We want to add a floor-standing six-axis robot arm to our range. Our customers are machine builders who fit it into their own cells, to load lathes, hold castings against a grinder and pass parts between stations. They need 10 kg at the tool face, gripper included, with the load's centre up to 100 mm in front of that face. Reach is 1450 mm from the base axis to the wrist centre. We expect to build 300 a year.

The three big axes should reach at least 180°/s and the wrist axes 330°/s. The base has to turn at least 150° each way, and the wrist has to bend at least 100° each way. It should repeat within 0.1 mm. There's coolant about, so IP44. Keep it under 220 kg so a small shop crane can set it down. It mustn't sag when the power goes off. If the base axis runs away at full speed, loaded and stretched out, something mechanical has to stop it, because the builders set their fences by that.

It bolts down with four M16 anchors on a 310 mm square, and the tool face is ISO 9409-1-50-7-M6. The controller stands in its own cabinet, with 220 V drives for 4.95 kW of motors in all, and everything should unplug at the base. Grippers need two air lines in 4 mm tube, plus 24 V and ten signals, brought out on the forearm. A builder's own fitter should be able to change a motor or a belt and set the axis back to its reference with hand tools.

The designer's answer:

## What 10 kg at full stretch asks of each joint

The axes are J1 (base) to J6 (tool). The reach splits into 180 mm from J1 to J2, 615 mm of upper arm and 655 mm of forearm with a 20 mm offset: 180 + 615 + √(655² + 20²) = 1450 mm. The tool face lies 145 mm beyond the wrist centre.

The worst case is the arm held level. The load alone puts 10 × 9.81 × 1.415 = 139 N m on J2. With the links I estimate 409 N m, or 419 N m with the load 100 mm off the face. So J2 governs the layout, and every kilogram beyond it counts.

## Where the weight and the cables go

| Choice | Taken | Rejected, and why |
|---|---|---|
| Upper arm | One-sided hollow beam, carried by the reducers' own main bearings | A beam forked round both joints needs a second bearing at each. J2 has 3 N m to spare at the face, which 1 kg halfway up the arm uses |
| Arm material | Aluminium | In iron the roughly 12 kg casting gains about 20 kg. Even with its centre only 0.2 m out, that is 20 × 9.81 × 0.2 = 39 N m more on J2 |
| J5 and J6 motors | In the fork and the wrist | In the elbow they would relieve J2 by about 12 N m, but need nested shafts and bevel gears, with their own weight and play |
| Cables at J1 | Round a solid reducer, with the motor on the axis | Two sleeves of 23 and 29 mm through the middle need a 52 mm bore. The 130 mm motor then moves 91 mm off the axis and needs another gear stage |

## Six drives within 4.95 kW

Rated torque is the lesser of the reducer's rating and the motor's torque through it, at 80% efficiency for cycloidal and 70% for strain-wave units.

| Axis | Motor, ratio | Rated / peak, N m | Worst holding load, N m | Speed |
|---|---|---|---|---|
| J1 | 1500 W, 121 | 412 / 1029 | none from gravity | 220°/s |
| J2 | 1800 W, 121 | 412 / 1029 | 419 | 220°/s |
| J3 | 750 W, 121 | 167 / 412 | about 169 | 220°/s |
| J4 | 400 W, 80 | 63 / 137 | about 26 | 375°/s |
| J5 | 400 W, 51 | 33 / 73 | about 26 | 375°/s |
| J6 | 100 W, 80 | 17 / 43 | none with a centred load | 450°/s |

J3's load comes from estimated link masses: 9.81 × (10 × 0.90 + 14.5 × 0.13 + 6.5 × 0.54 + 4 × 0.70) = 169 N m. The J2 motor gives 6 × 121 × 0.8, or about 580 N m, continuously, so the gear's life rating is the limit there, not the motor. J6 needs 450 × 80 / 6 = 6000 rpm, exactly its motor's limit.

J1 to J3 use cycloidal reducers, whose main bearings carry the links. J4 to J6 use strain-wave units for low play. J4 and J5 are driven by 9 mm wide 3GT belts on equal 48-groove pulleys. J4's belt pulls 137 / (80 × 0.7) / 0.0229 = 107 N at peak and J5's 89 N. The motor can give 166 N at most, and the belt bears 180 N. The belts' preload isn't in these pulls; it must be worked out before release, and the tight side, which bears the preload plus half the pull, checked against the 180 N.

J5 is an open unit, so I give it a keyed input shaft in two ball bearings, with a lip seal in a turned cap. A bearing on a hollow journal carries the wrist's other side.

## Iron below J2, aluminium above

The big links are hollow, and 300 sets a year suit sand moulds and cores. Castings get 1.5° of draft and 2.5 mm of machining stock.

| Pieces | Material | Process |
|---|---|---|
| Base, shoulder | Ductile iron | Sand cast, milled, painted; walls 11 and 9 mm |
| Upper arm, elbow housing, fork, wrist housing, elbow cover | Aluminium A356 | Sand cast, milled, painted; walls 8, 6, 6, 7 and 4 mm |
| Two fork covers | Aluminium 6061-T6 | Milled from plate, painted |
| J1 and J2 motor adapters, tool flange | Steel C45 | Turned, blackened |
| Zero block | Steel C45 | Milled, blackened |
| Pulleys and rims, journal, bearing cap, J6 adapter | Aluminium 6061-T6 | Turned |
| J5 input shaft | 42CrMo4 | Turned, seal land hardened, ground |
| J4 and J5 motor plates | Aluminium 6061-T6 | Laser cut, tapped |
| Coupling plate, tail cover | Aluminium 5052-H32 | Laser cut; tail cover painted |
| Connector plate | Steel S235 | Laser cut, tapped, painted |
| Gaskets | NBR, foam at the tail | Laser cut |
| J1 stop | Aluminium 6061-T4 | Milled |
| Four buffers | TPU | Injection moulded |
| Cable sleeve, lead spool | PA12 | Powder printed |
| Battery board | FR4 | Etched, soldered |

Motors, reducers, bearings, belts, seals, connectors and conduit are bought.

## Stopping a runaway base

Stretched and loaded at 220°/s, the turning parts hold an estimated 630 J. A rubber buffer would give much of that back. Instead, a tongue on the shoulder ploughs a furrow 17 mm wide and 3.5 mm deep through a soft aluminium block on the base. At about 28 kN over 23 mm that takes 644 J. If the motor still drives at the joint's peak of 1029 N m, it pushes with 1029 / 0.1765 = 5.8 kN, and the furrow grows to 630 / (28 - 5.8) = 28 mm of the block's 32. At its root the block's 24 × 22 mm tenon, less its corners and the 9.5 mm counterbore, has 427 mm², so it sees 66 MPa in mean shear. The block meets the tongue at 170.6°, just past the working range, and is replaced after a crash.

## Leads that roll, loop and twist

- **J1:** two braided sleeves roll in a ring about 71 mm wide between pedestal and drum.
- **J2 and J3:** a closed conduit of 29 mm bore loops past both joints and runs inside the upper arm between them. Its leads and air tubes fill 56% of the bore.
- **J4:** eight 3 mm leads pass through a sleeve of 22 mm bore in the hollow reducer. They twist 170° over 0.355 m, or 480° a metre, so I buy leads made for 720°.
- **J5:** the J6 leads wind round a spool like a clock spring, between 2.3 and 1.7 turns.

Two differently coded plugs on the base carry power and signals. The tool socket and two air unions sit on top of the elbow housing. Two battery cells in the base keep the encoders' turn counts, each behind its own diode, so one can be changed while the other holds.

## Keeping coolant out

A 3 mm lip on the base stands inside a rebate in the shoulder. Covers have gaskets, the reducers have O-rings, lip seals or both, and the shoulder's deck and the base have drains.

## Building it and getting back in

1. The J1 motor and adapter go into the shoulder from below, then the reducer. The shoulder is lowered onto the base and bolted from underneath.
2. The J2 reducer goes in from the arm side and its motor through the side window. The upper arm follows.
3. Elbow, fork and wrist are built on the bench, then bolted to the upper arm.
4. The harness is drawn in, the gears are greased and the covers closed.

The J4 and J5 motors sit on slotted plates, so their belts are changed and tensioned from the side. J4's belt also goes round the wrist's leads, which are first unplugged and then drawn through it. Each axis has a pair of 4 mm notches across its seam, and it stands at its reference when a key drops into both; J6 needs a stepped key. Both keys are to come with the arm, but they aren't in the model yet and must be drawn.

A motor takes its brake with it, and J2 or J3 would then drop. So the tool comes off first, the wrist is set in line with the forearm, and both joints creep 2° past their working range onto their buffers: the arm leans back 72° from upright and the elbow folds to 157°. There its own weight keeps both stops closed. J2's is pressed by 39 × 0.95 + 9.81 × (14.5 × 0.455 + 6.5 × 0.045 - 4 × 0.115) = 100 N m, the 39 being the upper arm's share when level, and J3's by 169 - 88 = 81 N m. That is about 830 and 820 N on lugs of 24 × 20 mm, or 1.7 MPa in shear. If a dead motor can't drive there, the shop crane carries the arm in a sling, at the elbow for J2 and at the fork for J3.

## Check against the brief

| Target | Verdict |
|---|---|
| 10 kg, centre 100 mm out | Met, at some cost in gear life. Held level at full stretch, J2's 419 N m and J3's 169 or so pass the gears' life ratings of 412 and 167, but not the 580 and 2.4 × 121 × 0.8 = 232 that the motors give continuously. Life falls with the 10/3 power of the torque, so an arm that always worked there would keep (412 / 419)^(10/3) = 95% of it at J2 and 96% at J3. At the face itself they hold 409 and about 159 |
| Castings held against a grinder | Not shown: the brief gives no grinding force. The buyer must name it, and it then has to be added to each joint's load |
| Reach 1450 mm | Met |
| 180 and 330°/s | Met: 220°/s, and 375°/s or more at the wrist. J1 to J3 need 220 × 121 / 6 = 4437 rpm of their motors' 5000, J4 and J5 at most 375 × 80 / 6 = 5000 of 6000 |
| Base 150°, wrist 100° each way | Met: 170° and 120° |
| Repeat within 0.1 mm | To be tested |
| IP44 | To be tested |
| Under 220 kg | Met at the rated 190 kg. My links add up to 162 kg before harness, grease and paint; the first arm must be weighed. The model has no lifting eyes yet, so where the crane takes hold is still to be designed |
| No sag without power | Met: every motor has a spring brake. J2's holds 12 × 121 = 1452 N m and J3's 3.2 × 121 = 387. J4's holds 1.3 × 80 = 104 and J5's 1.3 × 51 = 66, against about 26 on each. J4 and J5 are held through their belts, so a broken belt lets that joint drop. The manual has both belts changed every 8000 running hours or four years, whichever comes first, and at once if a tooth is cracked. It also has the wrist and its load propped before anyone reaches under them |
| Base runaway stopped | To be tested in a crash |
| Anchors, tool face | Met: the foot has four 18 mm holes for M16 on a 310 mm square, and the tool face has the standard's threads, dowel hole, recess and 63 mm outside spigot. J6's notches stand 22.5° round from the dowel hole, since in line with it the flange's would leave only 31.5 - 2.5 - 28 = 1 mm between them |
| 220 V, 4.95 kW | Met: six 220 V motors, 1500 + 1800 + 750 + 400 + 400 + 100 = 4950 W |
| Unplugs at the base; air, 24 V and signals on the forearm | Met: two plugs and two air unions at the base; on the elbow housing two unions for 4 mm tube, and a socket whose 12 poles take the 24 V pair and ten signals |
| Motor or belt changed with hand tools | Met for the belts and the J2 to J5 motors. Since a brake leaves with its motor, the arm first rests on its J2 and J3 buffers or hangs in a sling, and for J4 and J5 the wrist is propped. To be tested for J6, whose plugs lie behind the journal and the lead spool. Also to be tested for J1: raised 71 + 6 = 77 mm, its motor has shaft, pinion and the pinion's screw head out of the adapter and its flange above the sill of the shoulder's rear window. That is 245 mm long and 148 mm wide, so the 130 mm flange should pass tilted, with (148 - 130) / 2 = 9 mm a side. Whether the casting leaves that room, and a key reaches the two front screws, must be tried on the first arm |
| 300 a year | Processes chosen for it; not costed |

The buffers at J2 and J3 cushion an overrun but are not sized for a crash at full speed. The fences are set by the base axis, but a broken stop would let the loaded arm swing on, so stops that hold both joints in that crash are **missed**. Still to be worked out are each joint's energy when loaded and stretched, what is crushed to take it, and the force that the lugs and reducers then bear. The stops must then be tested. An application that holds the full load at full stretch for long periods shortens the life of the J2 and J3 gears.

## Two stops still to design

The model that follows doesn't have the crash stops for J2 and J3 yet. They hold up its release because people work on this arm.

design.py (build123d, millimetres) builds the pieces and their assembly, and ends with product, the parts list, where each made piece names the folder of its shop programs. Its other words: bodies: what moves as one, the first standing still; joins: how the copies of a body hold; joints: a tree, each at 0 in the pose drawn; flexible: thin and springy; couples: gears, screws, belts and cables; cables: drawn only; order: each copy with the way it comes from, and how far; show: about six seconds of the product at work; stands: false if it is held, hung or bolted down; mounted: what a wall, door or bench holds; carries: the load of its use; yearly: how many are made in a year; spec: the ratings, loads, sizes and flows of such a product; drives: what moves each axis; tools: tool points with their payload; unit: two parts of one bought reducer or screw. Part 1 of 5:

FILE: design.py
"""Six-axis industrial arm, 10 kg, 1450 mm reach. J1 is the z axis, the arm points to -x, the upper arm lies on the +y side."""

import math
from bisect import bisect
from collections import namedtuple
from functools import cache
from itertools import accumulate

from build123d import *


# ---- Axes
SHOULDER_OFFSET, SHOULDER_HEIGHT, ARM_LENGTH, ELBOW_OFFSET, FOREARM_LENGTH, WRIST_LENGTH = 180, 483, 615, 20, 655, 145
J2 = Vector(-SHOULDER_OFFSET, 0, SHOULDER_HEIGHT)
J3 = J2 + Vector(0, 0, ARM_LENGTH)
J5 = J3 + Vector(-FOREARM_LENGTH, 0, ELBOW_OFFSET)
X, Y, Z = Vector(1, 0, 0), Vector(0, 1, 0), Vector(0, 0, 1)

# ---- Shop sizes
STOCK, DRAFT, BLEND, LEAD_IN, FIT = 2.5, 1.5, 4, 0.8, 0.04  # machining stock, degrees of draft, fillet round cast pads, chamfer on seats, play of a spigot in its pilot
PITCH = {3: 0.5, 4: 0.7, 5: 0.8, 6: 1.0, 8: 1.25, 10: 1.5, 14: 2.0}
TAP_DRILL = {3: 2.5, 4: 3.3, 5: 4.2, 6: 5.0, 8: 6.8, 10: 8.5}
CLEARANCE = {3: 3.4, 4: 4.5, 5: 5.5, 6: 6.6, 8: 9, 10: 11, 14: 15.5}
CAP_HEAD = {3: (5.5, 2.5), 4: (7, 3), 5: (8.5, 4), 6: (10, 5), 8: (13, 6), 10: (16, 8), 14: (21, 12)}  # ISO 4762: head, key
BUTTON_HEAD = {3: (5.7, 1.65, 2), 4: (7.6, 2.2, 2.5), 5: (9.5, 2.75, 3)}  # ISO 7380: head, height, key
SUNK_HEAD = {4: (9, 2.5)}  # ISO 10642: head, key
WASHER = {4: (4.3, 9, 0.8), 5: (5.3, 10, 1), 10: (10.5, 20, 2), 14: (15, 28, 2.5)}  # ISO 7089
NUT = (8, 4.7)  # ISO 4032 M5: across flats, height
NOTCH = 4  # an axis stands at its reference when a key of this width drops into the two notches across its seam


def ring(circle, count, start=0.0):
    """Evenly spaced points on a bolt circle."""
    return [(circle / 2 * math.cos(a), circle / 2 * math.sin(a)) for a in (math.radians(start + 360 * k / count) for k in range(count))]


def corners(x, y):
    return [(x, y), (-x, y), (-x, -y), (x, -y)]


def facing(origin, normal, right=None):
    return Plane(origin, x_dir=right or (Y if abs(normal.X) > 0.9 else X), z_dir=normal)


# ---- Servo motors. z = 0 is the flange face, the shaft points to +z, the sockets to +x
Servo = namedtuple("Servo", "frame corner flange pilot circle screw shaft reach key tip_screw stator brake length seal")
SERVO_130 = Servo(130, 161, 12, 110, 145, 8, 22, 50, 6, 6, 122, 161, 192, (116, 3))  # J1: 1.5 kW
SERVO_130L = SERVO_130._replace(stator=126, brake=165, length=196)  # J2: 1.8 kW
SERVO_80 = Servo(80, 104, 8, 70, 90, 6, 19, 35, 6, 5, 94, 124, 147, (74, 1.5))  # J3: 750 W
SERVO_60 = Servo(60, 80, 6, 50, 70, 4, 14, 30, 5, 0, 68, 97, 114, None)  # J4, J5: 400 W, short type
SERVO_40 = Servo(40, 54, 5, 30, 46, 4, 8, 25, 3, 3, 58, 88, 108, (33, 1.5))  # J6: 100 W
PILOT_HEIGHT = 3

# ---- Cycloidal reducers, ratio 121. z = 0 is the motor's flange face, the output looks to +z
Cycloid = namedtuple("Cycloid", "body flange circle screw back seat top front carrier face bolts bolt deep dowel port back_seal face_seals")
RV_40 = Cycloid(160, 190, 175, 8, 48, 56, 80, 108, 135, 118, (*corners(40, 28.5), (42.5, 0), (-42.5, 0)), 14, 26, (0, -48), (0, 36), (145, 3), (((28, 2), (0, 0)), ((12, 2), (0, 36))))
RV_20 = Cycloid(124, 145, 133, 6, 41, 49, 69, 98, 104, 106, (*corners(29, 20.5), (31.5, 0), (-31.5, 0)), 10, 20, (0, 34), (0, -18), (114, 2), (((45, 2), (0, 0)),))
CASE_SCREWS, DOWEL, DOWEL_LENGTH, GREASE_PLUG, GREASE_WAY, ADAPTER_PORT = 16, 8, 16, 8, 6, 7  # the plugs are set screws with thread sealant
ADAPTER_BOSS, ADAPTER_LEDGE, CASE_SEAT = 161, 38, RV_40.flange + 0.1  # the motor adapter of J1 and J2, and the milled seat that it shares with the reducer
J1_DRIVE = facing((0, 0, 300), -Z)
J2_DRIVE = facing(J2 - 23 * Y, Y)
J3_MOTOR_FACE = -30

# ---- Strain-wave units. z = 0 is the seat of the fixed flange, the output looks to +z
Wave = namedtuple("Wave", "flange f0 f1 body b0 b1 circle screws start output face out_circle out_screw out_deep neck cup web collar hub bore dowel")
WAVE_25 = Wave(110, 0, 12, 90, -38, 0, 101, 12, 15, 85, 36, 64, 5, 12, 76, -30, 14, (2, 8), -52, 29, (32, 0))  # J4, ratio 80, hollow
WAVE_20 = Wave(90, -4, 0, 72, 0, 7, 81, 8, 22.5, 64, 23, 49, 4, 8, 56, 0.5, 14, (2, 5), -11, 0, (24.5, 0))  # J5, ratio 51 with the ring as output; an open hat unit, without input shaft
WAVE_17 = Wave(88, 0, 8, 70, 8, 33, 79, 6, 30, 40, 35, 23, 4, 9, 44, 1, 22, (24, 30), -6, 0, (16.5, 0))  # J6, ratio 80, cup type
WAVE_SCREW, OUTPUT_SCREWS, WRIST_DOWEL, WRIST_DOWEL_LENGTH = 4, 8, 4, 8

# ---- Input shaft of J5, in its reducer's frame. A 6901 in the cap and a 688 in the wrist's web carry it against the belt
INPUT_BEARING, TIP_BEARING, INPUT_SEAL = (12, 24, 6), (8, 16, 5), (15, 24, 5)  # bore, outside, width
INPUT_GRIP, K5_GRIP = 0.01, 0.005  # interference in the cap and in the wave generator, and of the shaft's two bearing seats, ground to k5
INPUT_CAP, CAP_SEAL, WEB_SEAL = (2, 3, 30, 21), (62, 1.5), (33, 1.5)  # the cap's flange, spigot, hub and the bore of its rib; the O-rings that close the grease room
GENERATOR, INPUT_KEY = (11, 20, 7, 19), (4, 8, 13, 2.5)  # bore, hub, width of the cam, end of the hub; DIN 6885 key: width, length, place, depth in the shaft
CIRCLIP, CIRCLIP_GROOVE = (1, 1.8, 3.3, 1.5), (10.5, 1.1)  # DIN 471 11 x 1, behind the hub, takes the generator's thrust when the load drives: thickness, width, lugs, their holes; its groove: diameter, width

# ---- Belt stages: 3GT, 9 wide, equal pulleys. A belt bears 180 N; peak torque asks 107 N at J4 and 89 N at J5, and a motor gives 166 N at most
BELT_PITCH, BELT_WIDTH, BELT_BACK, PULLEY_TEETH, J4_BELT_TEETH, J5_BELT_TEETH = 3, 9, 1.2, 48, 84, 145
PULLEY_D, PULLEY_RIM, PULLEY_FACE, GROOVE_D, GROOVE_DEPTH = 45.1, 50, 10, 2, 1.2
J4_CENTRES, J5_CENTRES = ((teeth - PULLEY_TEETH) * BELT_PITCH / 2 for teeth in (J4_BELT_TEETH, J5_BELT_TEETH))
INPUT_HUB, INPUT_SEAT, INPUT_WEB, INPUT_BORE, INPUT_RECESS, INPUT_SCREWS = 38, 4.5, 3.5, 27, 39.5, ring(33, 4, 45)  # the input pulley sits over the hub, and hides its screws in a recess
PULLEY_HUB, PULLEY_HUB_START, PULLEY_SET_SCREW, PULLEY_STAND_OFF, RIM_THICK = 28, 10, (4, 14), 20, 2  # set screw: size, place
PLATE, PLATE_SIZE, PLATE_SCREW = 6, (31, 42), 36.5  # the motor plates: thickness; half size round the motor and over the ears; how far out their screws stand

# ---- Base
FOOT_R, FOOT_HEIGHT, ANCHOR, ANCHOR_D, EAR_R, EAR_ROOT = 177, 22, 155, 18, 26, 62
DRUM_R, DRUM_FOOT_R, DRUM_TOP, DRUM_WALL, BASE_PARTING = 160, 168, 193, 11, 19
BASE_FLOOR, PEDESTAL_R, PEDESTAL_DECK = (6, 18), 78, 18
BOX_END, BOX_HALF, BOX_WALL, BOX_RIM, BOX_BLEND = 225, 127, 9, 14, 8
BOX_ROWS = [(70, 134, 186), (130, 132, 181), (170, 130, 171), (200, 128.5, 160), (BOX_END + STOCK, BOX_HALF, 148)]  # x, half width, top
POST, UPSTAND, LIP = (168, 204, 20), 194, (152.5, 3)  # the post of the J1 stop: from x, to x, half width; the lip that keeps splashes out of the J1 seam: radius, height
STOP, STOP_TENON = (25, 32, 10), (24, 22, 26)  # the J1 stop's length, width and height; its tenon in the post
STOP_LAYER, STOP_RIM, STOP_SCREW = 4.5, 1.5, (5.5, 0)  # its top is sunk to the layer that is ploughed, inside a thin rim; the screw stands beside the furrow
DRAINS, DRAIN_D, DRAIN_CHANNEL = ring(236, 4, 45), 6.6, (10, 4)  # the channel lets them out under the rear box
GREASE_PORT, GREASE_HOLE = (0, -RV_40.port[1]), (-12, 66, 10)  # the J1 reducer's drain; its tube's way through the pedestal: angle, z, diameter
PANEL, PANEL_Z, GASKET_SHEET, FOAM_SHEET, GASKET = 5, 80, 1, 1.2, 0.8  # the gaskets as cut, in rubber and in foam, and as squeezed
PANEL_SCREWS = [(side * y, z - PANEL_Z) for y, z in ((119, 27), (51, 26), (51, 137), (116, 110)) for side in (-1, 1)]
PLUG_SPOTS, PLUG_CUTOUT, PLUG_SCREWS = [(-82, 0), (-20, 0)], (35, 65), corners(16, 41.5)  # size 10B bulkhead housing
POWER_CODE, SIGNAL_CODE, CODE_PIN = corners(12, 29)[::2], corners(12, 29)[1::2], (4, 9)  # each hood goes only onto its own socket's coding pins
BASE_AIR, GREASE_SPOT, EARTH_SPOT = [(102, 7), (102, -23)], (78, 7), (96, -40)
UNION_THREAD, UNION_BARREL, UNION_REACH, AIR_TUBE, GREASE_TUBE = 12, 22, 25, 4, 6  # bulkhead unions M12 x 1: thread and inner collet
EARTH_STUD, BASE_EARTH, ARM_EARTH = (19, 6, 14), (112, -62), (22, -48)  # the stud's length inside, its collar and its top; the earth screws of base and upper arm
EARTH_BAR, EARTH_BAR_AT, EARTH_WAY, EARTH_PITCH, EARTH_PLACES, EARTH_FIXINGS = 10, (-54.1, -40), 4, 6.2, 18, (4, 14)  # a square bar under the inserts; two of its places take its screws
EARTH_LUG, LOCK_WASHER = (9, 4.5, 10), (5.3, 10, 0.6)  # the lug's barrel: off the screw, diameter, height; a DIN 6798 washer
BOARD, BOARD_AT, BOARD_HOLES, BOARD_PLUG = (64, 72, 1.6), (36, -2), corners(28, 32), (0, -28)
CELL_ROW, CELL_PEGS = 10.5, [(-23.25, 6), (23.25, -6)]  # the two cell holders and their pegs

# ---- Shoulder. Rows: z, front x, rear x, -y, +y, x of the widest line, fullness of the four corners
SHOULDER_ROWS = [
    (197, -25, 157, 156, 156, 4, 4.2, 2.0, 3.8, 2.0),
    (240, -60, 139, 149, 147, -3, 4.4, 2.6, 3.9, 2.4),
    (290, -116, 118, 139, 138, -5, 4.4, 3.6, 4.2, 2.9),
    (340, -198, 95, 129, 123, -10, 3.9, 4.7, 4.2, 3.4),
    (390, -266, 66, 123, 108, -22, 3.7, 5.5, 4.2, 3.9),
    (440, -294, 32, 117, 100, -45, 4.2, 5.8, 3.9, 4.3),
    (483, -299, -3, 112, 90, -76, 4.6, 5.7, 3.4, 4.5),
    (525, -292, -36, 105, 80, -110, 4.5, 5.1, 3.0, 4.3),
    (560, -271, -68, 94, 73, -137, 4.0, 4.7, 2.8, 4.0),
    (585, -242, -102, 73, 64, -157, 3.5, 3.8, 2.4, 3.3),
    (598, -211, -140, 43, 47, -173, 2.9, 3.0, 2.2, 2.6),
    (602, -187, -169, 20, 20, -178, 2.5, 2.5, 2.4, 2.4)]
SHOULDER_WALL, RIM_BOTTOM, RIM_TOP, SKIRT_BLEND = 9, DRUM_TOP + 1, 202, 12
SKIRT = [(155, RIM_TOP - 1), (149, 219), (137, 243), (121, 272), (108, 305)]  # radius, z
WINDOW = [(-166, 577), (-208, 573), (-245, 550), (-270, 517), (-274, 474), (-257, 430), (-217, 389), (-161, 360), (-105, 341), (-63, 333), (-33, 339), (-22, 358), (-25, 396), (-41, 450), (-69, 503), (-112, 552)]
WINDOW_BEVEL = [(-164, 586), (-212, 581), (-251, 556), (-277, 519), (-281, 472), (-263, 425), (-222, 381), (-163, 349), (-100, 325), (-48, 312), (-8, 318), (9, 348), (4, 400), (-19, 461), (-54, 515), (-104, 563)]
WINDOW_PLANE, WINDOW_LEAN = -88, (-0.146, 0.118)  # y of the window's edge on J2, and its slopes along x and z
REAR_FACE, REAR_LEAN = (95, 340), 36.5  # x, z where the rear face begins, and its lean
REAR_WINDOW = [(248, 0), (238, 36), (212.6, 60), (170, 71), (110, 74), (50, 72), (16, 52), (3, 0)]  # half of it: up the face, y
TAIL_NOSE, TAIL_R, TAIL_ROOT, TAIL_BOTTOM, TAIL_TIP, TAIL_SLOPE = 139, 74, (60, 106), 206, 254, 34.5
TAIL_COVER, TAIL_COVER_FROM, TAIL_PORT, TAIL_BOSS, TAIL_PORT_FACE, TAIL_VENT_D = 2, 112, (155, 249), 43, 80, 16
CABLE_WAY_FLOOR = TAIL_BOTTOM + 8  # where the harness passes from the ring-shaped room into the tail
DECK, DECK_PORT_R, DECK_PORTS = 14, 118, (-68, -86)  # where the J1 and J2 leads pass the deck
WEEPS, WEEP_Y, WEEP_LEAN, WEEP = [(-7, 0), (7, 0)], 157, 38, (5, 52)  # drain the deck to the underside of the clamp pad: degrees from upright; diameter, length
SHELF_ANGLE, SHELF = 35, (108, 147, 25, 211, 223)  # carries the moving end of the J1 loop: radii, half width, from z, to z
RIM_LUGS, RIM_LUG = (60, 120, 240, 300), (18, 219, 210)
STOP_TONGUE, TONGUE_BLEND = (185, 24, 202, 210), 6  # reach, width, top at its tip and at its root
TONGUE_RIB = [(DRUM_R + 1, 224), (151, 226), (143, 233), (130, 248)]  # the lug over it, which runs out up the skirt: radius, z
SIDE_PADS, SIDE_PAD, SIDE_PAD_FACE = [(-20, 263), (52, 263)], (22, 62, 40), -164
CLAMP_PAD_AT, CLAMP_PAD, CLAMP_PAD_FACE = (30, 273), (26, 50, 30), 163
BUFFER, J2_BUFFER_PAD, J3_BUFFER_PAD = (30, 20, 6, 9), 17, 6  # length, width, thickness of the pad and of the cap; how far the pad reaches down its lug
J2_STOPS, J2_STOP_R, J2_STOP_FACE = (3, -103), 122, 125  # degrees up from +x
HUB_GAP_R, HUB_SEAM = 106.5, 60
ZERO_BLOCK, ZERO_SEAT, ZERO_TOP, ZERO_BLADE, ZERO_SCREW_Y = (30, 35, 59, 108), 596, 610, 6, 46  # width, from y, foot to y, blade to y
ZERO_DOWEL = (10, 0)  # from the screw

# ---- Upper arm, about J2. Rows fan from hub to hub: inner y, z; outer y, z; half width; share to the widest line; fullness inside, outside
ARM_FACE = HUB_SEAM + 2
ARM_ROWS = [
    (ARM_FACE - STOCK, 103, ARM_FACE - STOCK, -103, 103, 0.50, 2.0, 2.0),
    (98, 101, 111, -103, 101, 0.52, 2.0, 2.15),
    (129, 103, 190, -73, 98, 0.53, 2.2, 2.8),
    (143, 125, 256, 32, 88, 0.46, 2.9, 3.0),
    (147, 174, 258, 163, 72, 0.43, 3.6, 2.9),
    (146, 257, 245, 263, 64, 0.41, 3.7, 2.7),
    (135, 358, 225, 371, 61, 0.40, 3.6, 2.6),
    (115, 449, 202, 481, 63, 0.40, 3.2, 2.7),
    (96, 504, 174, 595, 74, 0.43, 2.6, 2.6),
    (79, 526, 118, 684, 82, 0.49, 2.1, 2.2),
    (ARM_FACE - STOCK, 530, ARM_FACE - STOCK, 700, 85, 0.50, 2.0, 2.0)]
ARM_BACK = [(92, -120), (130, -90), (165, -53), (202, 0), (228, 50), (244, 100), (248, 150), (240, 237), (219, 357), (186, 498), (171, 546), (137, 615), (92, 687), (72, 712)]  # y, z of the outer face
ARM_WALL, ARM_FLOORS, ARM_EDGES = 8, (114, 89), (5, 3)  # edges: radius round the outer face and round the lower recess
ARM_RIDGE, RIDGE_FLARE = (9, 1.5, 0.275, 0.805), (50, 0.2)  # width, height, the shares of the outer face's length between which it runs; how much it widens into each recess, and over what share of its length
ARM_RECESSES = [(66, 83, 89, 150), (60, 66, 71, 100)]  # radius of the floor, of the wall and of the mouth; depth
ARM_FIXINGS, ARM_FIXING_HALF = [(148, 233), (498, 171)], 35  # z and y of the fixing points
ARM_DUCTS, DUCT_D, DUCT_GROMMET = [(186, 95), (128, 539)], 42, 12  # y and z of the grommets in the two cable ducts
LOWER_LUG, UPPER_LUG = (32, 109.5, 126), (24, 58, 88, 111)  # width, from y, top; width, from y, inner and outer radius

# ---- Harness
LEAD_D = {"J1 motor": 10.5, "J2 motor": 10.5, "J3 motor": 8.5, "J4 motor": 7.5, "J5 motor": 7.5, "J6 motor": 7.5, "tool": 6.5, "air 1": AIR_TUBE, "air 2": AIR_TUBE, "earth": 3} | {f"J{k} encoder": 6 for k in range(1, 7)}
WRIST_LEAD, WRIST_RING = 3, ring(12, 8, 22.5)  # the thin leads from the elbow to J5 and J6, and how they lie in their bushes
CONDUIT_D, CONDUIT_BORE, CONDUIT_THREAD = 34.5, 29, 36  # closed corrugated polyurethane conduit NW 29, with M36 x 1.5 fittings
LOOP_SLEEVES, LOOP_WALL = [(-15.25, 23), (12.25, 29)], 0.5  # the two braided sleeves of the J1 loop: place in the holder, diameter
HOLDER, HOLDER_AXIS, HOLDER_EAR, HOLDER_SCREWS = (57, 20, 36), 19, (14, 44, 4), [(0, -16), (0, 16)]
FIXED_HOLDER_R, MOVING_HOLDER_R = 120, 113.5
Bush = namedtuple("Bush", "d holes")  # the hole that it is pressed into; its own holes: x, y, diameter
DECK_BUSH, J3_BUSH = Bush(24, [(-4, 0, LEAD_D["J1 motor"]), (6, 0, LEAD_D["J1 encoder"])]), Bush(20, [(-4, 0, LEAD_D["J3 motor"]), (5, 0, LEAD_D["J3 encoder"])])
WRIST_BUSH, BUSH_LENGTH = Bush(22, [(*spot, WRIST_LEAD) for spot in WRIST_RING]), 14
PRINT_PLAY, PEG = 0.4, 4  # round a printed piece; the hole for the peg that keeps it from turning

# ---- Elbow, about J3. Rows: x, bottom, top, -y, +y, fullness on the +y side and on the -y side
ROLL_SEAM, FOREARM_R = -324, 60
ELBOW_ROWS = [
    (ROLL_SEAM - STOCK, -40, 80, 60, 60, 2.0, 2.0),
    (-310, -40, 80, 61, 60, 2.0, 2.05),
    (-292, -41, 80, 74, 60, 2.0, 2.9),
    (-272, -42, 81, 94, 60, 2.0, 4.3),
    (-230, -42, 81, 96, 60, 2.0, 4.5),
    (-150, -44, 81, 96, 60, 2.0, 4.5),
    (-95, -55, 81, 95, 60, 2.2, 4.3),
    (-65, -68, 82, 70, 58, 2.4, 3.6),
    (-35, -81, 85, 42, 56, 2.7, 2.8),
    (0, -87.5, 87.5, 25, 54, 3.0, 2.3)]
ELBOW_DRUM_R, ELBOW_WALL, ELBOW_ROOM_END, ELBOW_POCKET, ELBOW_PAD = 86, 6, -82, (70, -4), 84
ELBOW_LAND, ELBOW_COVER_END, ELBOW_COVER_WALL, ELBOW_OPENING = -72, -84, 4, (-284, -102, 45, 26)  # opening: from x, to x, half height, radius
ELBOW_COVER_SCREWS = [(x, ELBOW_OFFSET + side * z) for x, z in ((-271, 48), (-183, 50), (-95, 47)) for side in (1, -1)]
ELBOW_COVER_BOSS = 16  # inside the cover, round the counterbores of its screws
PAD_TOP = 68  # the fixing pads, over the forearm's axis
ELBOW_PADS = [(-229, 0, 20, 56), (-149, 3, 36, 80), (-69, 0, 36, 48)]  # x, y, length, width
ELBOW_PAD_HOLES = [(-229, y) for y in (-18, 0, 18)] + [(-79, y) for y in (-15, 0, 15)] + [(-59, y) for y in (-15, 15)]
TOOL_AIR, TOOL_SOCKET_AT, TOOL_SOCKET_D, TOOL_SOCKET_SCREWS = [(-149, 29), (-149, 12)], (-149, -18), 19, corners(11.5, 11.5)
CONDUIT_AT, CONDUIT_FACE, CONDUIT_BOSS = (-229, -5), 66, 52
J3_STOPS, J3_STOP_R, J3_STOP_FACE = (186.5, 166.5), 99, 66  # degrees up from +x
J3_PORT, J3_LEAD_HOLE = 50, (-50, -30)  # grease port over the axis; y and z of the way for the motor leads
J4_PLATE_SCREWS, J4_TOES = [(-23, PLATE_SCREW), (-23, -PLATE_SCREW)], (33, 40, 38)  # from the motor's axis; the plate's toes and their pads: from, to, half height
J4_RIB, J4_POST = (31.5, 2, 12), (-28, -19)  # the ribs beside the motor: inner face, and from and to behind the plate; the posts on them, which take the screws: from, to
J4_PLATE_CORNER, J4_POST_BEVEL = 9, 2  # the outer corners of the plate and the posts clear the cover's cast inside over the slots' whole travel
COUPLING_PLATE, COUPLING_SEAT, COUPLING_SCREWS, COUPLING_LUG = 2, -48, [(-222, 37.5), (-116, 32)], (11, 12)  # thickness; y; x and height over the forearm's axis; the lugs' diameter and length
COUPLING_OUTLINE, COUPLING_ROW, SERVICE_BUSH = (-228, -103, -15, 50), 38, (-117, 0)  # from x, to x, from and to height; the height of the plugs; where the wrist's leads are gripped
COUPLINGS = {"J5 motor": -204, "J6 motor": -181, "J5 encoder": -158, "J6 encoder": -135}  # x
COUPLING_SIZES, COUPLING_ENDS = {"motor": (14, 10), "encoder": (12, 8)}, (-24, 20)  # their sections, and their ends from the seat
SLEEVE, SLEEVE_ENDS, SLEEVE_COLLAR = 25, (-95, 100), (50, 3)  # its ends from the J4 output's face, toward the elbow

# ---- Fork, about the wrist centre. Rows: x, half height, half width, fullness
FORK_END = FOREARM_LENGTH + ROLL_SEAM - 2
FORK_ROWS = [(0, 62.5, 130, 5.0), (40, 64, 125, 5.0), (106, 61.5, 108, 4.6), (150, 60.5, 96, 3.7), (180, 60, 84, 3.0), (207, 60, 69.5, 2.3), (240, 60, 62, 2.05), (280, 60, 60, 2.0), (FORK_END + STOCK, 60, 60, 2.0)]
FORK_NOSE, FORK_WALL, CHEEK_IN, CHEEK_SEAT, CHEEK_OUT, CHEEK_RIM = 67, 6, 50.5, 57, 68, 10
CROTCH, CROTCH_ANGLE, BULKHEAD, ACCESS_D, FORK_FLANGE, FORK_BORE = 67, 30, 112, 76, 10, 44
CHEEK_CORNER, CHEEK_LEAD_IN = 10, (6, 1)  # the mill's radius beside the crotch, and the flare at the tips of the cheeks
COVER_FRONT, COVER_REAR, COVER_ARC, COVER_THICK, COVER_WALL = (-4, 61), (159, 48), 550, 9, 2  # end rounds: x, radius
COVER_SCREWS = [(-59, 0), (201, 0)] + [(x, side * z) for x, z in ((-23, 51.5), (38, 56.5), (106, 52.5), (174, 39.5)) for side in (1, -1)]
FORK_PADS = [(291, 72, 27), (141, 68, 25)]  # x, width, half spacing of the holes
J5_PLATE_SCREWS, J5_EAR = [(-16, PLATE_SCREW), (-16, -PLATE_SCREW)], 22
JOURNAL, BEARING, BEARING_GRIP = (90, 4, 68, 54, 43.5), (50, 65, 7), 0.015  # flange, its thickness, pilot, shoulder, bore; a 6810 bearing and its interference on the journal
JOURNAL_SCREWS = ring(78, 4, 45)
LEAD_CLAMP_AT, LEAD_CLAMP, LEAD_CLAMP_EAR = (58, 21), (12, 20, 15.5), 3  # holds the J6 leads where their spiral begins: width, their way from its screw, height
SPIRAL_LANES = [63.5 + 3.1 * k for k in range(4)]  # y of the four J6 leads, side by side under the cover

# ---- Wrist, about its centre, the flange below. Rows: depth, half length, half width, fullness
WRIST_R, WRIST_HALF, NOSE_END, WRIST_WALL = 63, 49.5, 105, 7
WRIST_ROWS = [(0, WRIST_R, 105, 5.0), (35, 62.5, 80, 3.5), (62, 59.5, 58, 2.4), (85, 55, 51, 2.05), (NOSE_END + STOCK, 50.5, 48.5, 2.0)]
WRIST_WEB, WRIST_ACCESS, BEARING_SEAT = 7, 59, 39  # the J5 reducer locates the wrist, so the bearing's outer ring floats in an H7 seat
SPOOL_SEAT, SPOOL_END, SPOOL, SPOOL_MOUTH, SPOOL_CURL = 36.5, 75, (42, 34), (9.5, 16), 12  # from y, to y; the drum's outside and bore; the radii of the curved way through its wall, and their centre
J6_PLATE = (66, 8, 8)  # boss, its height, the flange's thickness
TOOL_FLANGE, TOOL_HUB, TOOL_BORE = (63, 11), 43, 12
J6_NOTCH = 22.5  # degrees from the dowel hole to J6's notches, which stand between it and a thread
TOOL_CIRCLE, TOOL_THREAD, TOOL_RECESS = 50, 6, (31.5, 6)  # ISO 9409-1-50-7-M6


# ================================================================ Ways of modelling

Holes = namedtuple("Holes", "at spots kind d deep over", defaults=(0,))  # kind: drill, sunk (for that screw), spot (flat bottom), ream, tap, or tap through; over: metal above the plane
Seat = namedtuple("Seat", "at steps over", defaults=(STOCK,))  # steps: diameter, depth, lead-in chamfer
Notch = namedtuple("Notch", "at deep reach", defaults=(5, 2.5))  # at: on an edge, with x out of the metal


def turned(points, at=Plane.XY, mode=Mode.ADD):
    """A revolve of (radius, z) points about the plane's normal."""
    outline = Wire.make_polygon([at.from_local_coords((r, 0, z)) for r, z in points])
    revolve(Face(outline), Axis(at.origin, at.z_dir), mode=mode)


def rounds(d, z0, z1, spots=((0, 0),), at=Plane.XY, mode=Mode.ADD):
    with Locations(at.offset((z0 + z1) / 2)), Locations(*spots):
        Cylinder(d / 2, abs(z1 - z0), mode=mode)


def prism(sketch, z0, z1, at=Plane.XY, mode=Mode.ADD):
    extrude((at.offset(z0) * sketch).faces(), z1 - z0, dir=at.z_dir, mode=mode)


def block(x0, x1, y0, y1, z0, z1, at=Plane.XY, mode=Mode.ADD):
    with Locations(at), Locations(((x0 + x1) / 2, (y0 + y1) / 2, (z0 + z1) / 2)):
        Box(abs(x1 - x0), abs(y1 - y0), abs(z1 - z0), mode=mode)


def oblong(width, height, radius, x=0.0, y=0.0, turn=0.0):
    with BuildSketch() as outline:
        with Locations((x, y)):
            RectangleRounded(width, height, min(radius, min(width, height) / 2 - 0.3), rotation=turn)
    return outline.sketch


def boss(width, height, radius, spot, z0, z1, at, turn=0.0, mode=Mode.ADD):
    """A cast pad of that size at z1, which widens by the draft toward z0."""
    grown = abs(z1 - z0) * math.tan(math.radians(DRAFT))
    loft([at.offset(z) * oblong(width + 2 * g, height + 2 * g, radius + g, *spot, turn).face() for z, g in ((z0, grown), (z1, 0))], ruled=True, mode=mode)


def cone(d, z0, z1, at, spot=(0, 0), mode=Mode.ADD):
    """A round cast boss of that diameter at z1, which widens by the draft toward z0."""
    grown = abs(z1 - z0) * math.tan(math.radians(DRAFT))
    turned([(0, z0), (d / 2 + grown, z0), (d / 2, z1), (0, z1)], at.shift_origin(at.from_local_coords((*spot, 0))), mode)


def blend(body, radius=BLEND, keep=lambda edge: True):
    """Fillets the crease that the last feature made."""
    fillet([edge for edge in body.new_edges if keep(edge)], radius)


def drill(*rows):
    """Cuts holes from their planes inward. Threads are plain, at the major diameter."""
    for h in rows:
        if h.kind == "sunk":
            with Locations(h.at), Locations(*h.spots):
                CounterSinkHole(CLEARANCE[h.d] / 2, SUNK_HEAD[h.d][0] / 2, h.deep, 90)
        else:
            rounds(h.d, h.over + 0.5, -h.deep, h.spots, h.at, Mode.SUBTRACT)
        if h.kind == "tap":
            rounds(TAP_DRILL[h.d], 0, -h.deep - 2 * PITCH[h.d], h.spots, h.at, Mode.SUBTRACT)


def bore(*seats):
    """Cuts stepped seats, each step with its lead-in."""
    for seat in seats:
        points, top = [(0, seat.over + 0.5)], 0
        for k, (d, depth, lead) in enumerate(seat.steps):
            points += [(d / 2 + lead, seat.over + 0.5)] * (k == 0) + [(d / 2 + lead, -top), (d / 2, -top - lead)][not lead:] + [(d / 2, -depth)]
            top = depth
        turned(points + [(0, -top)], seat.at, Mode.SUBTRACT)


def notch(*notches):
    for k in notches:
        with BuildSketch(mode=Mode.PRIVATE) as slot:
            with Locations((6 - k.reach, 0)):
                SlotOverall(12, NOTCH)
        prism(slot.sketch, -k.deep, 1, k.at, Mode.SUBTRACT)


def stop_planes(centre, radius, face, angles):
    """The tops of a joint's two stop lugs, with x toward the side that is struck."""
    outs = [X.rotate(Axis.Y, -angle) for angle in angles]
    return [facing(centre + out * radius + Y * face, Y, out.cross(Y) * way) for out, way in zip(outs, (1, -1))]


def stop_lug(at, deep, longer=0, mode=Mode.ADD):
    length, width, pad, _ = BUFFER
    boss(length - pad + longer, width, 3, (-(pad + longer) / 2, 0), -deep, STOCK, at, mode=mode)


def core_for(seat, above, below=0.0):
    """The core that leaves stock in a seat, with its print above it."""
    points, top = [(0, above)], -above - STOCK
    for d, depth, _ in seat.steps:
        bottom = depth + STOCK + below if depth == seat.steps[-1][1] and below else depth
        points += [(d / 2 - STOCK + 0.5, -top - STOCK * (top < 0) + STOCK * (top >= 0)), (d / 2 - STOCK - 0.5, STOCK - bottom)]
        top = depth
    turned(points + [(0, points[-1][1])], seat.at)


def section(at, row):
    """The outline between two points of the parting plane: four quarters of their own fullness (2 is an ellipse), which lean in by the draft."""
    u0, v0, u1, v1, share, below, above, *fullness = row
    a, b = at.from_local_coords((u0, v0, 0)), at.from_local_coords((u1, v1, 0))
    crown, along, edges = a + (b - a) * share, (b - a).normalized(), []
    for high, powers in ((above, fullness[:2]), (-below, fullness[2:])):
        lean = min(math.tan(math.radians(DRAFT)) * abs(high), 0.3 * (b - a).length * min(share, 1 - share))
        fine = []
        for k in range(201):
            t, end, power = k * math.pi / 200, (a, b)[k > 100], powers[k > 100]
            rise = abs(math.sin(t)) ** (2 / power) if 0 < k < 200 else 0
            fine.append(crown + (end - crown) * ((1 - lean * rise / (end - crown).length) * abs(math.cos(t)) ** (2 / power) * (k != 100)) + at.z_dir * (high * rise))
        run = [0, *accumulate((q - p).length for p, q in zip(fine, fine[1:]))]
        spots = [(bisect(run, s := run[-1] * k / 14) - 1, s) for k in range(1, 14)]
        points = [a, *(fine[i] + (fine[i + 1] - fine[i]) * ((s - run[i]) / (run[i + 1] - run[i])) for i, s in spots), b]
        ways = [(along * lean + at.z_dir * (way * high)).normalized() * (run[-1] / 14) for way in (1, -1)]
        edges.append(Edge.make_spline(points, ways, parameters=list(range(15)), scale=False))
    return Wire(edges)


def even(rows, count):
    """Rows at even steps, on curves that pass through the given ones and never overshoot them."""
    steps = [max(math.dist(a[:2], b[:2]), math.dist(a[2:4], b[2:4]), abs(a[5] - b[5]) / 2, abs(a[6] - b[6]) / 2) for a, b in zip(rows, rows[1:])]
    rates = [[(v - u) / h for u, v in zip(a, b)] for a, b, h in zip(rows, rows[1:], steps)]
    slopes = [rates[0], *([2 * p * q / (p + q) if p * q > 0 else 0 for p, q in zip(a, b)] for a, b in zip(rates, rates[1:])), rates[-1]]
    out = []
    for i in range(count):
        s, k = i * sum(steps) / (count - 1), 0
        while k < len(steps) - 1 and s > steps[k]:
            s, k = s - steps[k], k + 1
        t, h = s / steps[k], steps[k]
        out.append([(1 + 2 * t) * (1 - t) ** 2 * a + t * (1 - t) ** 2 * h * p + t * t * (3 - 2 * t) * b + t * t * (t - 1) * h * q for a, b, p, q in zip(rows[k], rows[k + 1], slopes[k], slopes[k + 1])])
    return out


def inset(rows, wall):
    """The rows of the room inside a wall."""
    out = []
    for k, row in enumerate(rows):
        before, after, ends = rows[max(k - 1, 0)], rows[min(k + 1, len(rows) - 1)], []
        for i, j in ((0, 2), (2, 0)):
            normal = Vector(after[i + 1] - before[i + 1], before[i] - after[i]).normalized()
            normal *= math.copysign(wall, normal.dot(Vector(row[j] - row[i], row[j + 1] - row[i + 1])))
            ends += [row[i] + normal.X, row[i + 1] + normal.Y]
        out.append([*ends, row[4], row[5] - wall, row[6] - wall, *row[7:]])
    return out


def flowing(rows, at, count, wall=0.0, keep=slice(None)):
    """A smooth solid through rows (two points of the parting plane, share to the widest line, reach below and above, four fullnesses), or the room inside its wall."""
    rows = even(rows, count)
    return Solid.make_loft([section(at, row) for row in (inset(rows, wall) if wall else rows)[keep]])


def barrel(radius):
    """Steps round the end of a barrel: how far out, how high, and how wide for draft."""
    return [(radius * math.sqrt(1 - f * f), f, 1 - (1 - f) ** 4 * 1.2) for f in (0.97, 0.9, 0.8, 0.68, 0.55, 0.4, 0.25, 0.12)]


def loop(points):
    return Face(Wire([Edge.make_spline([Vector(p) for p in points], periodic=True)]))


SIDE = Plane.XZ  # local x and y are x and z; its normal looks to -y


def side_at(y, way):
    """A plane across y that looks to +y (way 1) or -y (way -1), and holds x as its x."""
    return facing((0, y, 0), Y * way)


def on_side(spots, way):
    """Points (x, z) as they lie in such a plane."""
    return [(x, -way * z) for x, z in spots]


def shifted(spots, by):
    return [(x + by[0], y + by[1]) for x, y in spots]


def radial(angle, r, z):
    return facing(Vector(r, 0, z).rotate(Axis.Z, angle), X.rotate(Axis.Z, angle), Y.rotate(Axis.Z, angle))


def output_holes(rv, at, floor):
    """The holes of a link on a reducer's carrier, seen from the carrier; at is the reducer's frame."""
    face = facing(at.from_local_coords((0, 0, rv.face)), -at.z_dir)
    seen = lambda spots: [(x, -y) for x, y in spots]
    grease = Holes(face, seen([rv.port]), "tap through", GREASE_PLUG, floor + STOCK)
    return [Holes(face, seen(rv.bolts), "drill", CLEARANCE[rv.bolt], floor + STOCK), Holes(face, seen([rv.dowel]), "ream", DOWEL, DOWEL_LENGTH / 2 + 1), grease]


# ================================================================ Base

PEDESTAL_TOP = J1_DRIVE.origin.Z - RV_40.face
PANEL_PLANE = facing((BOX_END, 0, PANEL_Z), X)
BASE_SEAT = Seat(Plane.XY.offset(PEDESTAL_TOP + 5), [(RV_40.carrier, 5, LEAD_IN)])
STOP_AT, EARTH_FLOOR = Plane((POST[0] + STOP[0] / 2, 0, DRUM_TOP)), Plane.XY.offset(BASE_FLOOR[1] - 2)
FIXED_HOLDER, UNDER_DECK = Plane((FIXED_HOLDER_R, 0, BASE_FLOOR[1])), facing((0, 0, PEDESTAL_TOP - PEDESTAL_DECK), -Z)
BASE_NOTCH = Notch(Plane((POST[1], 0, DRUM_TOP + STOP[2])), 7)
BASE_HOLES = {
    "top": output_holes(RV_40, J1_DRIVE, PEDESTAL_DECK),
    "earth": [Holes(EARTH_FLOOR, [BASE_EARTH], "spot", 24, 0, 3)],
    "under": [Holes(UNDER_DECK, RV_40.bolts, "spot", 30, 0, 3), Holes(UNDER_DECK, [RV_40.port], "spot", 18, 0, 3)],
    "drains": [Holes(facing((0, 0, BASE_FLOOR[0]), -Z), DRAINS, "drill", DRAIN_D, BASE_FLOOR[1] - BASE_FLOOR[0] + 1)],
    "post": [Holes(STOP_AT.offset(-STOP_TENON[2]), [STOP_SCREW], "tap through", 5, 14)],
    "foot": [Holes(FIXED_HOLDER, HOLDER_SCREWS, "tap through", 5, BASE_FLOOR[1] - BASE_FLOOR[0]),
             Holes(EARTH_FLOOR, [BASE_EARTH], "tap through", 5, BASE_FLOOR[1] - BASE_FLOOR[0]),
             Holes(radial(GREASE_HOLE[0], PEDESTAL_R + 6, GREASE_HOLE[1]), [(0, 0)], "drill", GREASE_HOLE[2], 15),
             Holes(Plane.XY.offset(FOOT_HEIGHT), corners(ANCHOR, ANCHOR), "drill", ANCHOR_D, FOOT_HEIGHT + 1)],
    "box": [Holes(PANEL_PLANE, PANEL_SCREWS, "tap", 5, 10)]}


def tenon_outline(play=0.0):
    return oblong(STOP_TENON[0] - play, STOP_TENON[1] - play, 5.5)


@cache
def foot_outline():
    with BuildSketch() as foot:
        Circle(FOOT_R)
        with PolarLocations(ANCHOR * math.sqrt(2), 4, 45):
            Circle(EAR_R)
            tip = Vector(EAR_R, 0).rotate(Axis.Z, EAR_ROOT)
            root = tip + Vector(-90, 0).rotate(Axis.Z, EAR_ROOT - 90)
            Polygon(tip, root, (root.X, -root.Y), (tip.X, -tip.Y), align=None)
        fillet([v for v in foot.vertices() if abs(Vector(v).length - FOOT_R) < 0.01 and abs(v.Y) > 1], 30)
    return foot.sketch


def box_outline(half, bottom, top, lean=2.0):
    """The rear box across x: an arched top on walls with draft."""
    with BuildSketch() as outline:
        with BuildLine():
            eaves = (half - lean, top - 24)
            Polyline((-eaves[0], eaves[1]), (-half, bottom), (half, bottom), eaves)
            ThreePointArc(eaves, (0, top), (-eaves[0], eaves[1]))
        make_face()
        fillet(outline.vertices().group_by(Axis.Y)[-1], 20)
    return outline.sketch.face()


def rear_box(wall):
    return Solid.make_loft([(Plane.YZ.offset(x) * box_outline(half - wall, BASE_PARTING + wall, top - wall, 3)).outer_wire() for x, half, top in BOX_ROWS])


CAST_RIM = DRUM_TOP + LIP[1] + STOCK


@cache
def base_body():
    with BuildPart() as body:
        turned([(0, BASE_PARTING), (DRUM_FOOT_R + 0.4, BASE_PARTING), (DRUM_R, CAST_RIM), (0, CAST_RIM)])
        add(rear_box(0))
        blend(body, BOX_BLEND, lambda edge: edge.center().Z > BASE_PARTING + 1)
        boss(POST[1] - DRUM_R + 10, 2 * POST[2], 3, ((POST[1] + DRUM_R - 10) / 2, 0), 150, CAST_RIM, Plane.XY)
        blend(body, BLEND, lambda edge: edge.center().Z < CAST_RIM - 1)
        extrude(Plane.XY.offset(BASE_PARTING) * foot_outline(), -BASE_PARTING - STOCK, taper=DRAFT)
        extrude(Plane.XY.offset(BASE_PARTING) * foot_outline(), FOOT_HEIGHT - BASE_PARTING, taper=30)
        turned([(0, BASE_PARTING), (DRUM_FOOT_R + 4, BASE_PARTING), (DRUM_FOOT_R + 4, FOOT_HEIGHT), (DRUM_FOOT_R + 1, FOOT_HEIGHT + 1.5), (DRUM_FOOT_R - 0.5, FOOT_HEIGHT + 6), (0, FOOT_HEIGHT + 6)])
        boss(POST[1] - UPSTAND + STOCK - 1, 2 * POST[2] - 1, 3, ((POST[1] + UPSTAND - STOCK) / 2, 0), CAST_RIM, DRUM_TOP + STOP[2] + STOCK, Plane.XY)
    return body.part


@cache
def base_core():
    """The hollow under the pedestal, the cable trough round it and the room in the rear box, with their prints"""
    floor, top, wall = BASE_FLOOR[1], BASE_SEAT.at.origin.Z + STOCK, DRUM_R - DRUM_WALL
    deck, inner = PEDESTAL_TOP - PEDESTAL_DECK - 2, PEDESTAL_R - 10
    with BuildPart() as room:
        add(rear_box(BOX_WALL))
        block(BOX_END - BOX_RIM - 2, 300, -200, 200, 0, 300, mode=Mode.SUBTRACT)
        turned([(0, 0), (DRUM_FOOT_R, 0), (DRUM_FOOT_R, floor + 6), (DRUM_R, DRUM_TOP + STOCK), (0, DRUM_TOP + STOCK)], mode=Mode.SUBTRACT)
    with BuildPart() as core:
        turned([(0, -25), (DRUM_R - 9, -25), (DRUM_R - 8, -STOCK), (DRUM_R - 14, BASE_FLOOR[0]), (inner + 12, BASE_FLOOR[0]), (inner + 6, BASE_FLOOR[0] + 6), (inner, deck - 3), (inner - 3, deck), (26, deck), (21, deck + 8), (0, deck + 8)])
        turned([(0, PEDESTAL_TOP + STOCK), (RV_40.carrier / 2 - STOCK - 0.5, PEDESTAL_TOP + STOCK), (RV_40.carrier / 2 - STOCK, top), (PEDESTAL_R, top), (PEDESTAL_R + 6, floor + 6), (PEDESTAL_R + 12, floor),
                (wall + 2, floor), (wall + 8, floor + 6), (wall, CAST_RIM), (wall - 2, DRUM_TOP + 35), (0, DRUM_TOP + 35)])
        add(room.part)
        prism(oblong(170, 100, 20, 0, PANEL_Z + 2), 115, 195, Plane.YZ)
        prism(box_outline(BOX_HALF - BOX_RIM, BASE_PARTING + BOX_RIM, BOX_ROWS[-1][2] - BOX_RIM), BOX_END - BOX_RIM - 6, BOX_END + STOCK + 5, Plane.YZ)
    return core.part


@cache
def make_base():
    with BuildPart() as base:
        add(base_body())
        add(base_core(), mode=Mode.SUBTRACT)
        block(-200, 200, -200, 200, -10, 0, mode=Mode.SUBTRACT)
        block(BOX_END, 300, -200, 200, 0, 300, mode=Mode.SUBTRACT)
        turned([(0, DRUM_TOP + LIP[1]), (LIP[0], DRUM_TOP + LIP[1]), (LIP[0], DRUM_TOP), (POST[0], DRUM_TOP), (POST[0], CAST_RIM + 1), (0, CAST_RIM + 1)], mode=Mode.SUBTRACT)
        block(DRUM_R, UPSTAND, -30, 30, DRUM_TOP, DRUM_TOP + 20, mode=Mode.SUBTRACT)
        block(DRUM_R, BOX_END, -30, 30, DRUM_TOP + STOP[2], DRUM_TOP + 20, mode=Mode.SUBTRACT)
        prism(tenon_outline(), -STOP_TENON[2], 0, STOP_AT, Mode.SUBTRACT)
        block(DRUM_R - 20, FOOT_R + 10, -DRAIN_CHANNEL[0] / 2, DRAIN_CHANNEL[0] / 2, 0, DRAIN_CHANNEL[1], mode=Mode.SUBTRACT)
        notch(BASE_NOTCH)
        rounds(2 * PEDESTAL_R + 10, BASE_SEAT.at.origin.Z, DRUM_TOP, mode=Mode.SUBTRACT)
        bore(BASE_SEAT)
        drill(*sum(BASE_HOLES.values(), []))
    return base.part


# ================================================================ Shoulder

J1_LEDGE, J2_LEDGE = J1_DRIVE.origin.Z - ADAPTER_LEDGE, J2_DRIVE.origin.Y + ADAPTER_LEDGE
J1_RING, J2_RING = (J1_LEDGE - 26, J1_LEDGE + 24), J2_LEDGE - 24
J1_SEAT = Seat(facing((0, 0, J1_RING[0]), -Z), [(CASE_SEAT, J1_LEDGE - J1_RING[0], LEAD_IN), (ADAPTER_BOSS + 1, J1_RING[1] - J1_RING[0] + 1, 0)])
J2_SEAT = Seat(facing(J2 + HUB_SEAM * Y, Y), [(CASE_SEAT, HUB_SEAM - J2_LEDGE, LEAD_IN), (ADAPTER_BOSS + 1, HUB_SEAM - J2_RING + 1, 0)])
HUB_GAP = Seat(facing(J2 + 112 * Y, Y), [(2 * HUB_GAP_R, 112 - HUB_SEAM, 0)], 0)
TAIL_END = TAIL_NOSE + TAIL_R
TAIL_TOP = Plane((TAIL_END, 0, TAIL_TIP), x_dir=X.rotate(Axis.Y, TAIL_SLOPE), z_dir=Z.rotate(Axis.Y, TAIL_SLOPE))
TAIL_LAND = TAIL_TOP.offset(-TAIL_COVER - GASKET)

REAR_PLANE = Plane((REAR_FACE[0], 0, REAR_FACE[1]), x_dir=Z.rotate(Axis.Y, -REAR_LEAN), z_dir=X.rotate(Axis.Y, -REAR_LEAN))
TAIL_COVER_LENGTH = (TAIL_END - TAIL_COVER_FROM) / math.cos(math.radians(TAIL_SLOPE))
TAIL_SCREWS = [(-TAIL_COVER_LENGTH + 8, y) for y in (-70, 0, 70)] + [(-16, y) for y in (-27, 27)]
J2_STOP_PLANES = stop_planes(J2, J2_STOP_R, J2_STOP_FACE, J2_STOPS)
MOVING_HOLDER = facing(Vector(MOVING_HOLDER_R, 0, SHELF[3]).rotate(Axis.Z, SHELF_ANGLE), -Z, X.rotate(Axis.Z, SHELF_ANGLE))
SHELF_PLANE, ZERO_PLANE = Plane.XY.rotated((0, 0, SHELF_ANGLE)), facing((J2.X, ZERO_SCREW_Y, ZERO_SEAT), Z)
LIP_REBATE = Seat(facing((0, 0, RIM_BOTTOM), -Z), [(2 * LIP[0] + 2, LIP[1], 0)], 0)
TAIL_NOTCH = Notch(facing((POST[1], 0, TAIL_BOTTOM - 1), -Z))
WEEP_PLANE = facing((CLAMP_PAD_AT[0], WEEP_Y, CLAMP_PAD_AT[1] - CLAMP_PAD[1] / 2), -Z.rotate(Axis.X, WEEP_LEAN))
CASE_RING = ring(RV_40.circle, CASE_SCREWS, 180 / CASE_SCREWS)
SHOULDER_HOLES = {
    "under": [Holes(facing((0, 0, J1_LEDGE), -Z), CASE_RING, "tap", 8, 17)],
    "deck": [Holes(Plane((0, 0, J1_RING[1] - DECK), x_dir=X, z_dir=-Z), [ring(2 * DECK_PORT_R, 1, -a)[0] for a in DECK_PORTS], "drill", DECK_BUSH.d, DECK + 1)],
    "shelf": [Holes(MOVING_HOLDER, HOLDER_SCREWS, "tap through", 5, SHELF[4] - SHELF[3])],
    "arm side": [Holes(facing(J2 + J2_LEDGE * Y, Y), CASE_RING, "tap", 8, 17), *[Holes(at, [(0, 0)], "tap", 6, 12) for at in J2_STOP_PLANES]],
    "jig": [Holes(side_at(CLAMP_PAD_FACE, 1), on_side(shifted([(0, CLAMP_PAD[2] / 2), (0, -CLAMP_PAD[2] / 2)], CLAMP_PAD_AT), 1), "tap", 5, 10),
            Holes(side_at(CLAMP_PAD_FACE, 1), on_side([CLAMP_PAD_AT], 1), "tap", 8, 12),
            Holes(side_at(SIDE_PAD_FACE, -1), [(x, z + way * SIDE_PAD[2] / 2) for x, z in SIDE_PADS for way in (1, -1)], "tap", 6, 12),
            Holes(side_at(82, 1), on_side([TAIL_PORT], 1), "tap through", CONDUIT_THREAD, 36),
            Holes(side_at(-82, -1), [TAIL_PORT], "tap through", TAIL_VENT_D, 34),
            Holes(ZERO_PLANE, [(0, 0)], "tap", 6, 11), Holes(ZERO_PLANE, [ZERO_DOWEL], "ream", WRIST_DOWEL, WRIST_DOWEL_LENGTH / 2),
            Holes(WEEP_PLANE, WEEPS, "drill", *WEEP, 3),
            Holes(TAIL_LAND, TAIL_SCREWS[:3], "tap", 4, 8), Holes(TAIL_LAND, TAIL_SCREWS[3:], "tap through", 4, 16),
            *[Holes(radial(a, DRUM_R + 1, RIM_LUG[2]), [(0, 0)], "tap", 5, 8) for a in RIM_LUGS],
            Holes(radial(180, DRUM_R + 1, RIM_LUG[2] + 7), [(0, 0)], "tap", 5, 8)]}


def shoulder_loft(wall=0.0, keep=slice(None)):
    rows = [(x0, z, x1, z, (crown - x0) / (x1 - x0), far, near, n3, n4, n1, n2) for z, x0, x1, near, far, crown, n1, n2, n3, n4 in SHOULDER_ROWS]
    return flowing(rows, SIDE, 30, wall, keep)


def skirt(wall):
    with BuildPart() as dome:
        with BuildSketch(Plane.XZ):
            with BuildLine():
                curve = Spline([(r - wall * 1.15, z) for r, z in SKIRT])
                Polyline(curve @ 1, (0, SKIRT[-1][1]), (0, SKIRT[0][1]), curve @ 0)
            make_face()
        revolve(axis=Axis.Z)
    return dome.part


def tail_plan(wall):
    """The tail from above: a round nose with flanks that run out into the shoulder."""
    root = Vector(TAIL_ROOT[0] - TAIL_NOSE, TAIL_ROOT[1])
    normal = X.rotate(Axis.Z, math.degrees(math.atan2(root.Y, root.X) - math.acos(TAIL_R / root.length)))
    touch, root = (Vector(TAIL_NOSE, 0) + p - normal * wall for p in (normal * TAIL_R, root))
    with BuildSketch() as plan:
        with BuildLine():
            Polyline(touch, root, (root.X, -root.Y), (touch.X, -touch.Y))
            ThreePointArc((touch.X, -touch.Y), (TAIL_END - wall, 0), touch)
        make_face()
    return plan.sketch


def window_wire(points, out, grown=1.0):
    """An outline (x, z) on the leaning plane of the side window."""
    middle = [sum(p[k] for p in points) / len(points) for k in (0, 1)]
    points = [[m + (v - m) * grown for v, m in zip(p, middle)] for p in points]
    return loop([(x, WINDOW_PLANE - out + WINDOW_LEAN[0] * (x - J2.X) + WINDOW_LEAN[1] * (z - J2.Z), z) for x, z in points]).outer_wire()


def stop_tongue():
    """The tongue that meets the J1 stop, with the lug and the rib over it."""
    reach, width, tip, root = STOP_TONGUE
    grown = width / 2 * math.tan(math.radians(DRAFT))
    with BuildSketch(SIDE) as side:
        with BuildLine():
            rib = Spline([(-r, z) for r, z in TONGUE_RIB])
            Polyline(rib @ 1, ((rib @ 1).X, RIM_BOTTOM - STOCK), (-reach, RIM_BOTTOM - STOCK), (-reach, tip), ((rib @ 0).X, root), rib @ 0)
        make_face()
        fillet(side.vertices().group_by(Axis.X)[0], 4)
    with BuildPart() as tongue:
        loft([Pos(*by) * side.sketch.face() for by in ((grown, -width / 2, -grown), (0, 0, 0), (grown, width / 2, -grown))], ruled=True)
    return tongue.part


@cache
def shoulder_body():
    with BuildPart() as tail:
        prism(tail_plan(0), TAIL_BOTTOM, 400)
        split(bisect_by=TAIL_TOP, keep=Keep.BOTTOM)
        split(bisect_by=Plane((DRUM_R, 0, TAIL_BOTTOM), z_dir=Z.rotate(Axis.Y, -12)), keep=Keep.TOP)
        cone(TAIL_BOSS, -60, -TAIL_PORT_FACE, SIDE, TAIL_PORT)
    with BuildPart() as rim:  # it flares into the root of the tongue
        with BuildSketch(Plane.XY.offset(RIM_BOTTOM - STOCK)) as plan:
            Circle(DRUM_R)
            Rectangle(DRUM_R + 12, STOP_TONGUE[1], align=(Align.MAX, Align.CENTER))
            fillet(plan.vertices().filter_by(lambda v: -DRUM_R < v.X < 0), TONGUE_BLEND + 2)
        extrude(amount=RIM_TOP - RIM_BOTTOM + STOCK)
        chamfer(rim.faces().sort_by(Axis.Z)[-1].edges(), 2)
    with BuildPart() as body:
        add(shoulder_loft())
        add(skirt(0))
        blend(body, SKIRT_BLEND, lambda edge: edge.center().Z > RIM_TOP + 13 and edge.center().X < 0)
        add(stop_tongue())
        blend(body, TONGUE_BLEND, lambda edge: edge.center().Z > RIM_TOP)
        add(rim.part)
        add(tail.part)
        cone(2 * HUB_GAP_R + 7, 0, HUB_SEAM + STOCK, facing(J2, Y))
        for angle in RIM_LUGS:
            foot, half = Vector(DRUM_R + 1, 0).rotate(Axis.Z, angle), Vector(0, RIM_LUG[0] / 2).rotate(Axis.Z, angle)
            back = Vector(0, -math.copysign(32, foot.Y))
            wider = Vector(math.copysign(1, half.X), 0)
            prism(Face(Wire.make_polygon([foot + half, foot - half, foot - half + back - wider, foot + half + back + wider])), RIM_BOTTOM - STOCK, RIM_LUG[1])
        block(POST[0] + 4, POST[1], -POST[2], POST[2], TAIL_BOTTOM - 1, TAIL_BOTTOM + 14)
        for spot in SIDE_PADS:
            boss(SIDE_PAD[0], SIDE_PAD[1], SIDE_PAD[0] / 2, spot, 110, -SIDE_PAD_FACE, SIDE)
            blend(body)
        boss(CLAMP_PAD[0], CLAMP_PAD[1], 4, CLAMP_PAD_AT, -115, -CLAMP_PAD_FACE, SIDE)
        blend(body)
        for at in J2_STOP_PLANES:
            stop_lug(at, J2_STOP_FACE - 20)
            blend(body)
    return body.part


@cache
def shoulder_core():
    """The room for the motors, the cable room under the deck and in the tail, the two windows and the prints."""
    with BuildPart() as tail:
        prism(tail_plan(SHOULDER_WALL + 4), TAIL_BOTTOM + 18, 335)
        split(bisect_by=Plane.YZ.offset(RV_40.flange / 2 + 8), keep=Keep.TOP)
        block(0, RV_40.flange / 2 + 14, -120, 120, J1_RING[1] - DECK, 340, mode=Mode.SUBTRACT)
        rounds(RV_40.flange + 24, TAIL_BOTTOM, J1_RING[1], mode=Mode.SUBTRACT)
        block(-TAIL_COVER_LENGTH - 40, 15 - TAIL_COVER_LENGTH, -120, 120, -14, 60, TAIL_LAND, Mode.SUBTRACT)
        split(bisect_by=TAIL_TOP.offset(8), keep=Keep.BOTTOM)
    with BuildPart() as room:
        rounds(2 * (SKIRT[0][0] - 12), RIM_BOTTOM - STOCK - 25, 224)
        block(-170, -22, -170, 170, 215, 225, mode=Mode.SUBTRACT)
        add(shoulder_loft(SHOULDER_WALL, slice(1, -1)))
        add(skirt(SHOULDER_WALL))
        block(-170, 170, -170, 170, J1_RING[1] - DECK, J1_RING[1], mode=Mode.SUBTRACT)
        block(SHELF[0], SHELF[1] + 10, -SHELF[2], SHELF[2], SHELF[3] - STOCK, SHELF[4], SHELF_PLANE, Mode.SUBTRACT)
        block(RV_40.flange / 2 + 6, 170, -100, 100, J1_RING[1] - 1, REAR_FACE[1], mode=Mode.SUBTRACT)
        rounds(RV_40.flange + 20, J1_RING[0] - STOCK, J1_RING[1] - 1, mode=Mode.SUBTRACT)
        cone(RV_40.flange + 18, 130, J2_RING, facing(J2, Y), mode=Mode.SUBTRACT)
        cone(2 * HUB_GAP_R + 16, 130, HUB_SEAM - 12, facing(J2, Y), mode=Mode.SUBTRACT)
        block(J2.X - 14, J2.X + 14, ZERO_SCREW_Y - 12, 70, J2.Z + 90, ZERO_SEAT + 5, mode=Mode.SUBTRACT)
        add(Solid.make_loft([window_wire(WINDOW_BEVEL, -13), window_wire(WINDOW_BEVEL, 30, 1.25)], ruled=True), mode=Mode.SUBTRACT)
    with BuildPart() as core:
        add(room.part)
        core_for(J1_SEAT, 12, 6)
        core_for(J2_SEAT, 95, 6)
        cone(2 * (HUB_GAP_R - STOCK), 150, HUB_SEAM + STOCK, facing(J2, Y))
        add(Solid.make_loft([window_wire(WINDOW, -24), window_wire(WINDOW, -3), window_wire(WINDOW_BEVEL, 3), window_wire(WINDOW_BEVEL, 45, 0.96)], ruled=True))
        prism(loop(REAR_WINDOW + [(s, -y) for s, y in REAR_WINDOW[-2:0:-1]]), -21, 25, REAR_PLANE)
        add(tail.part)
        prism(oblong(40, 96, 12, 129, 0), CABLE_WAY_FLOOR, 245)
        prism(oblong(40, 70, 12, 141, 0), CABLE_WAY_FLOOR, 245)
    return core.part
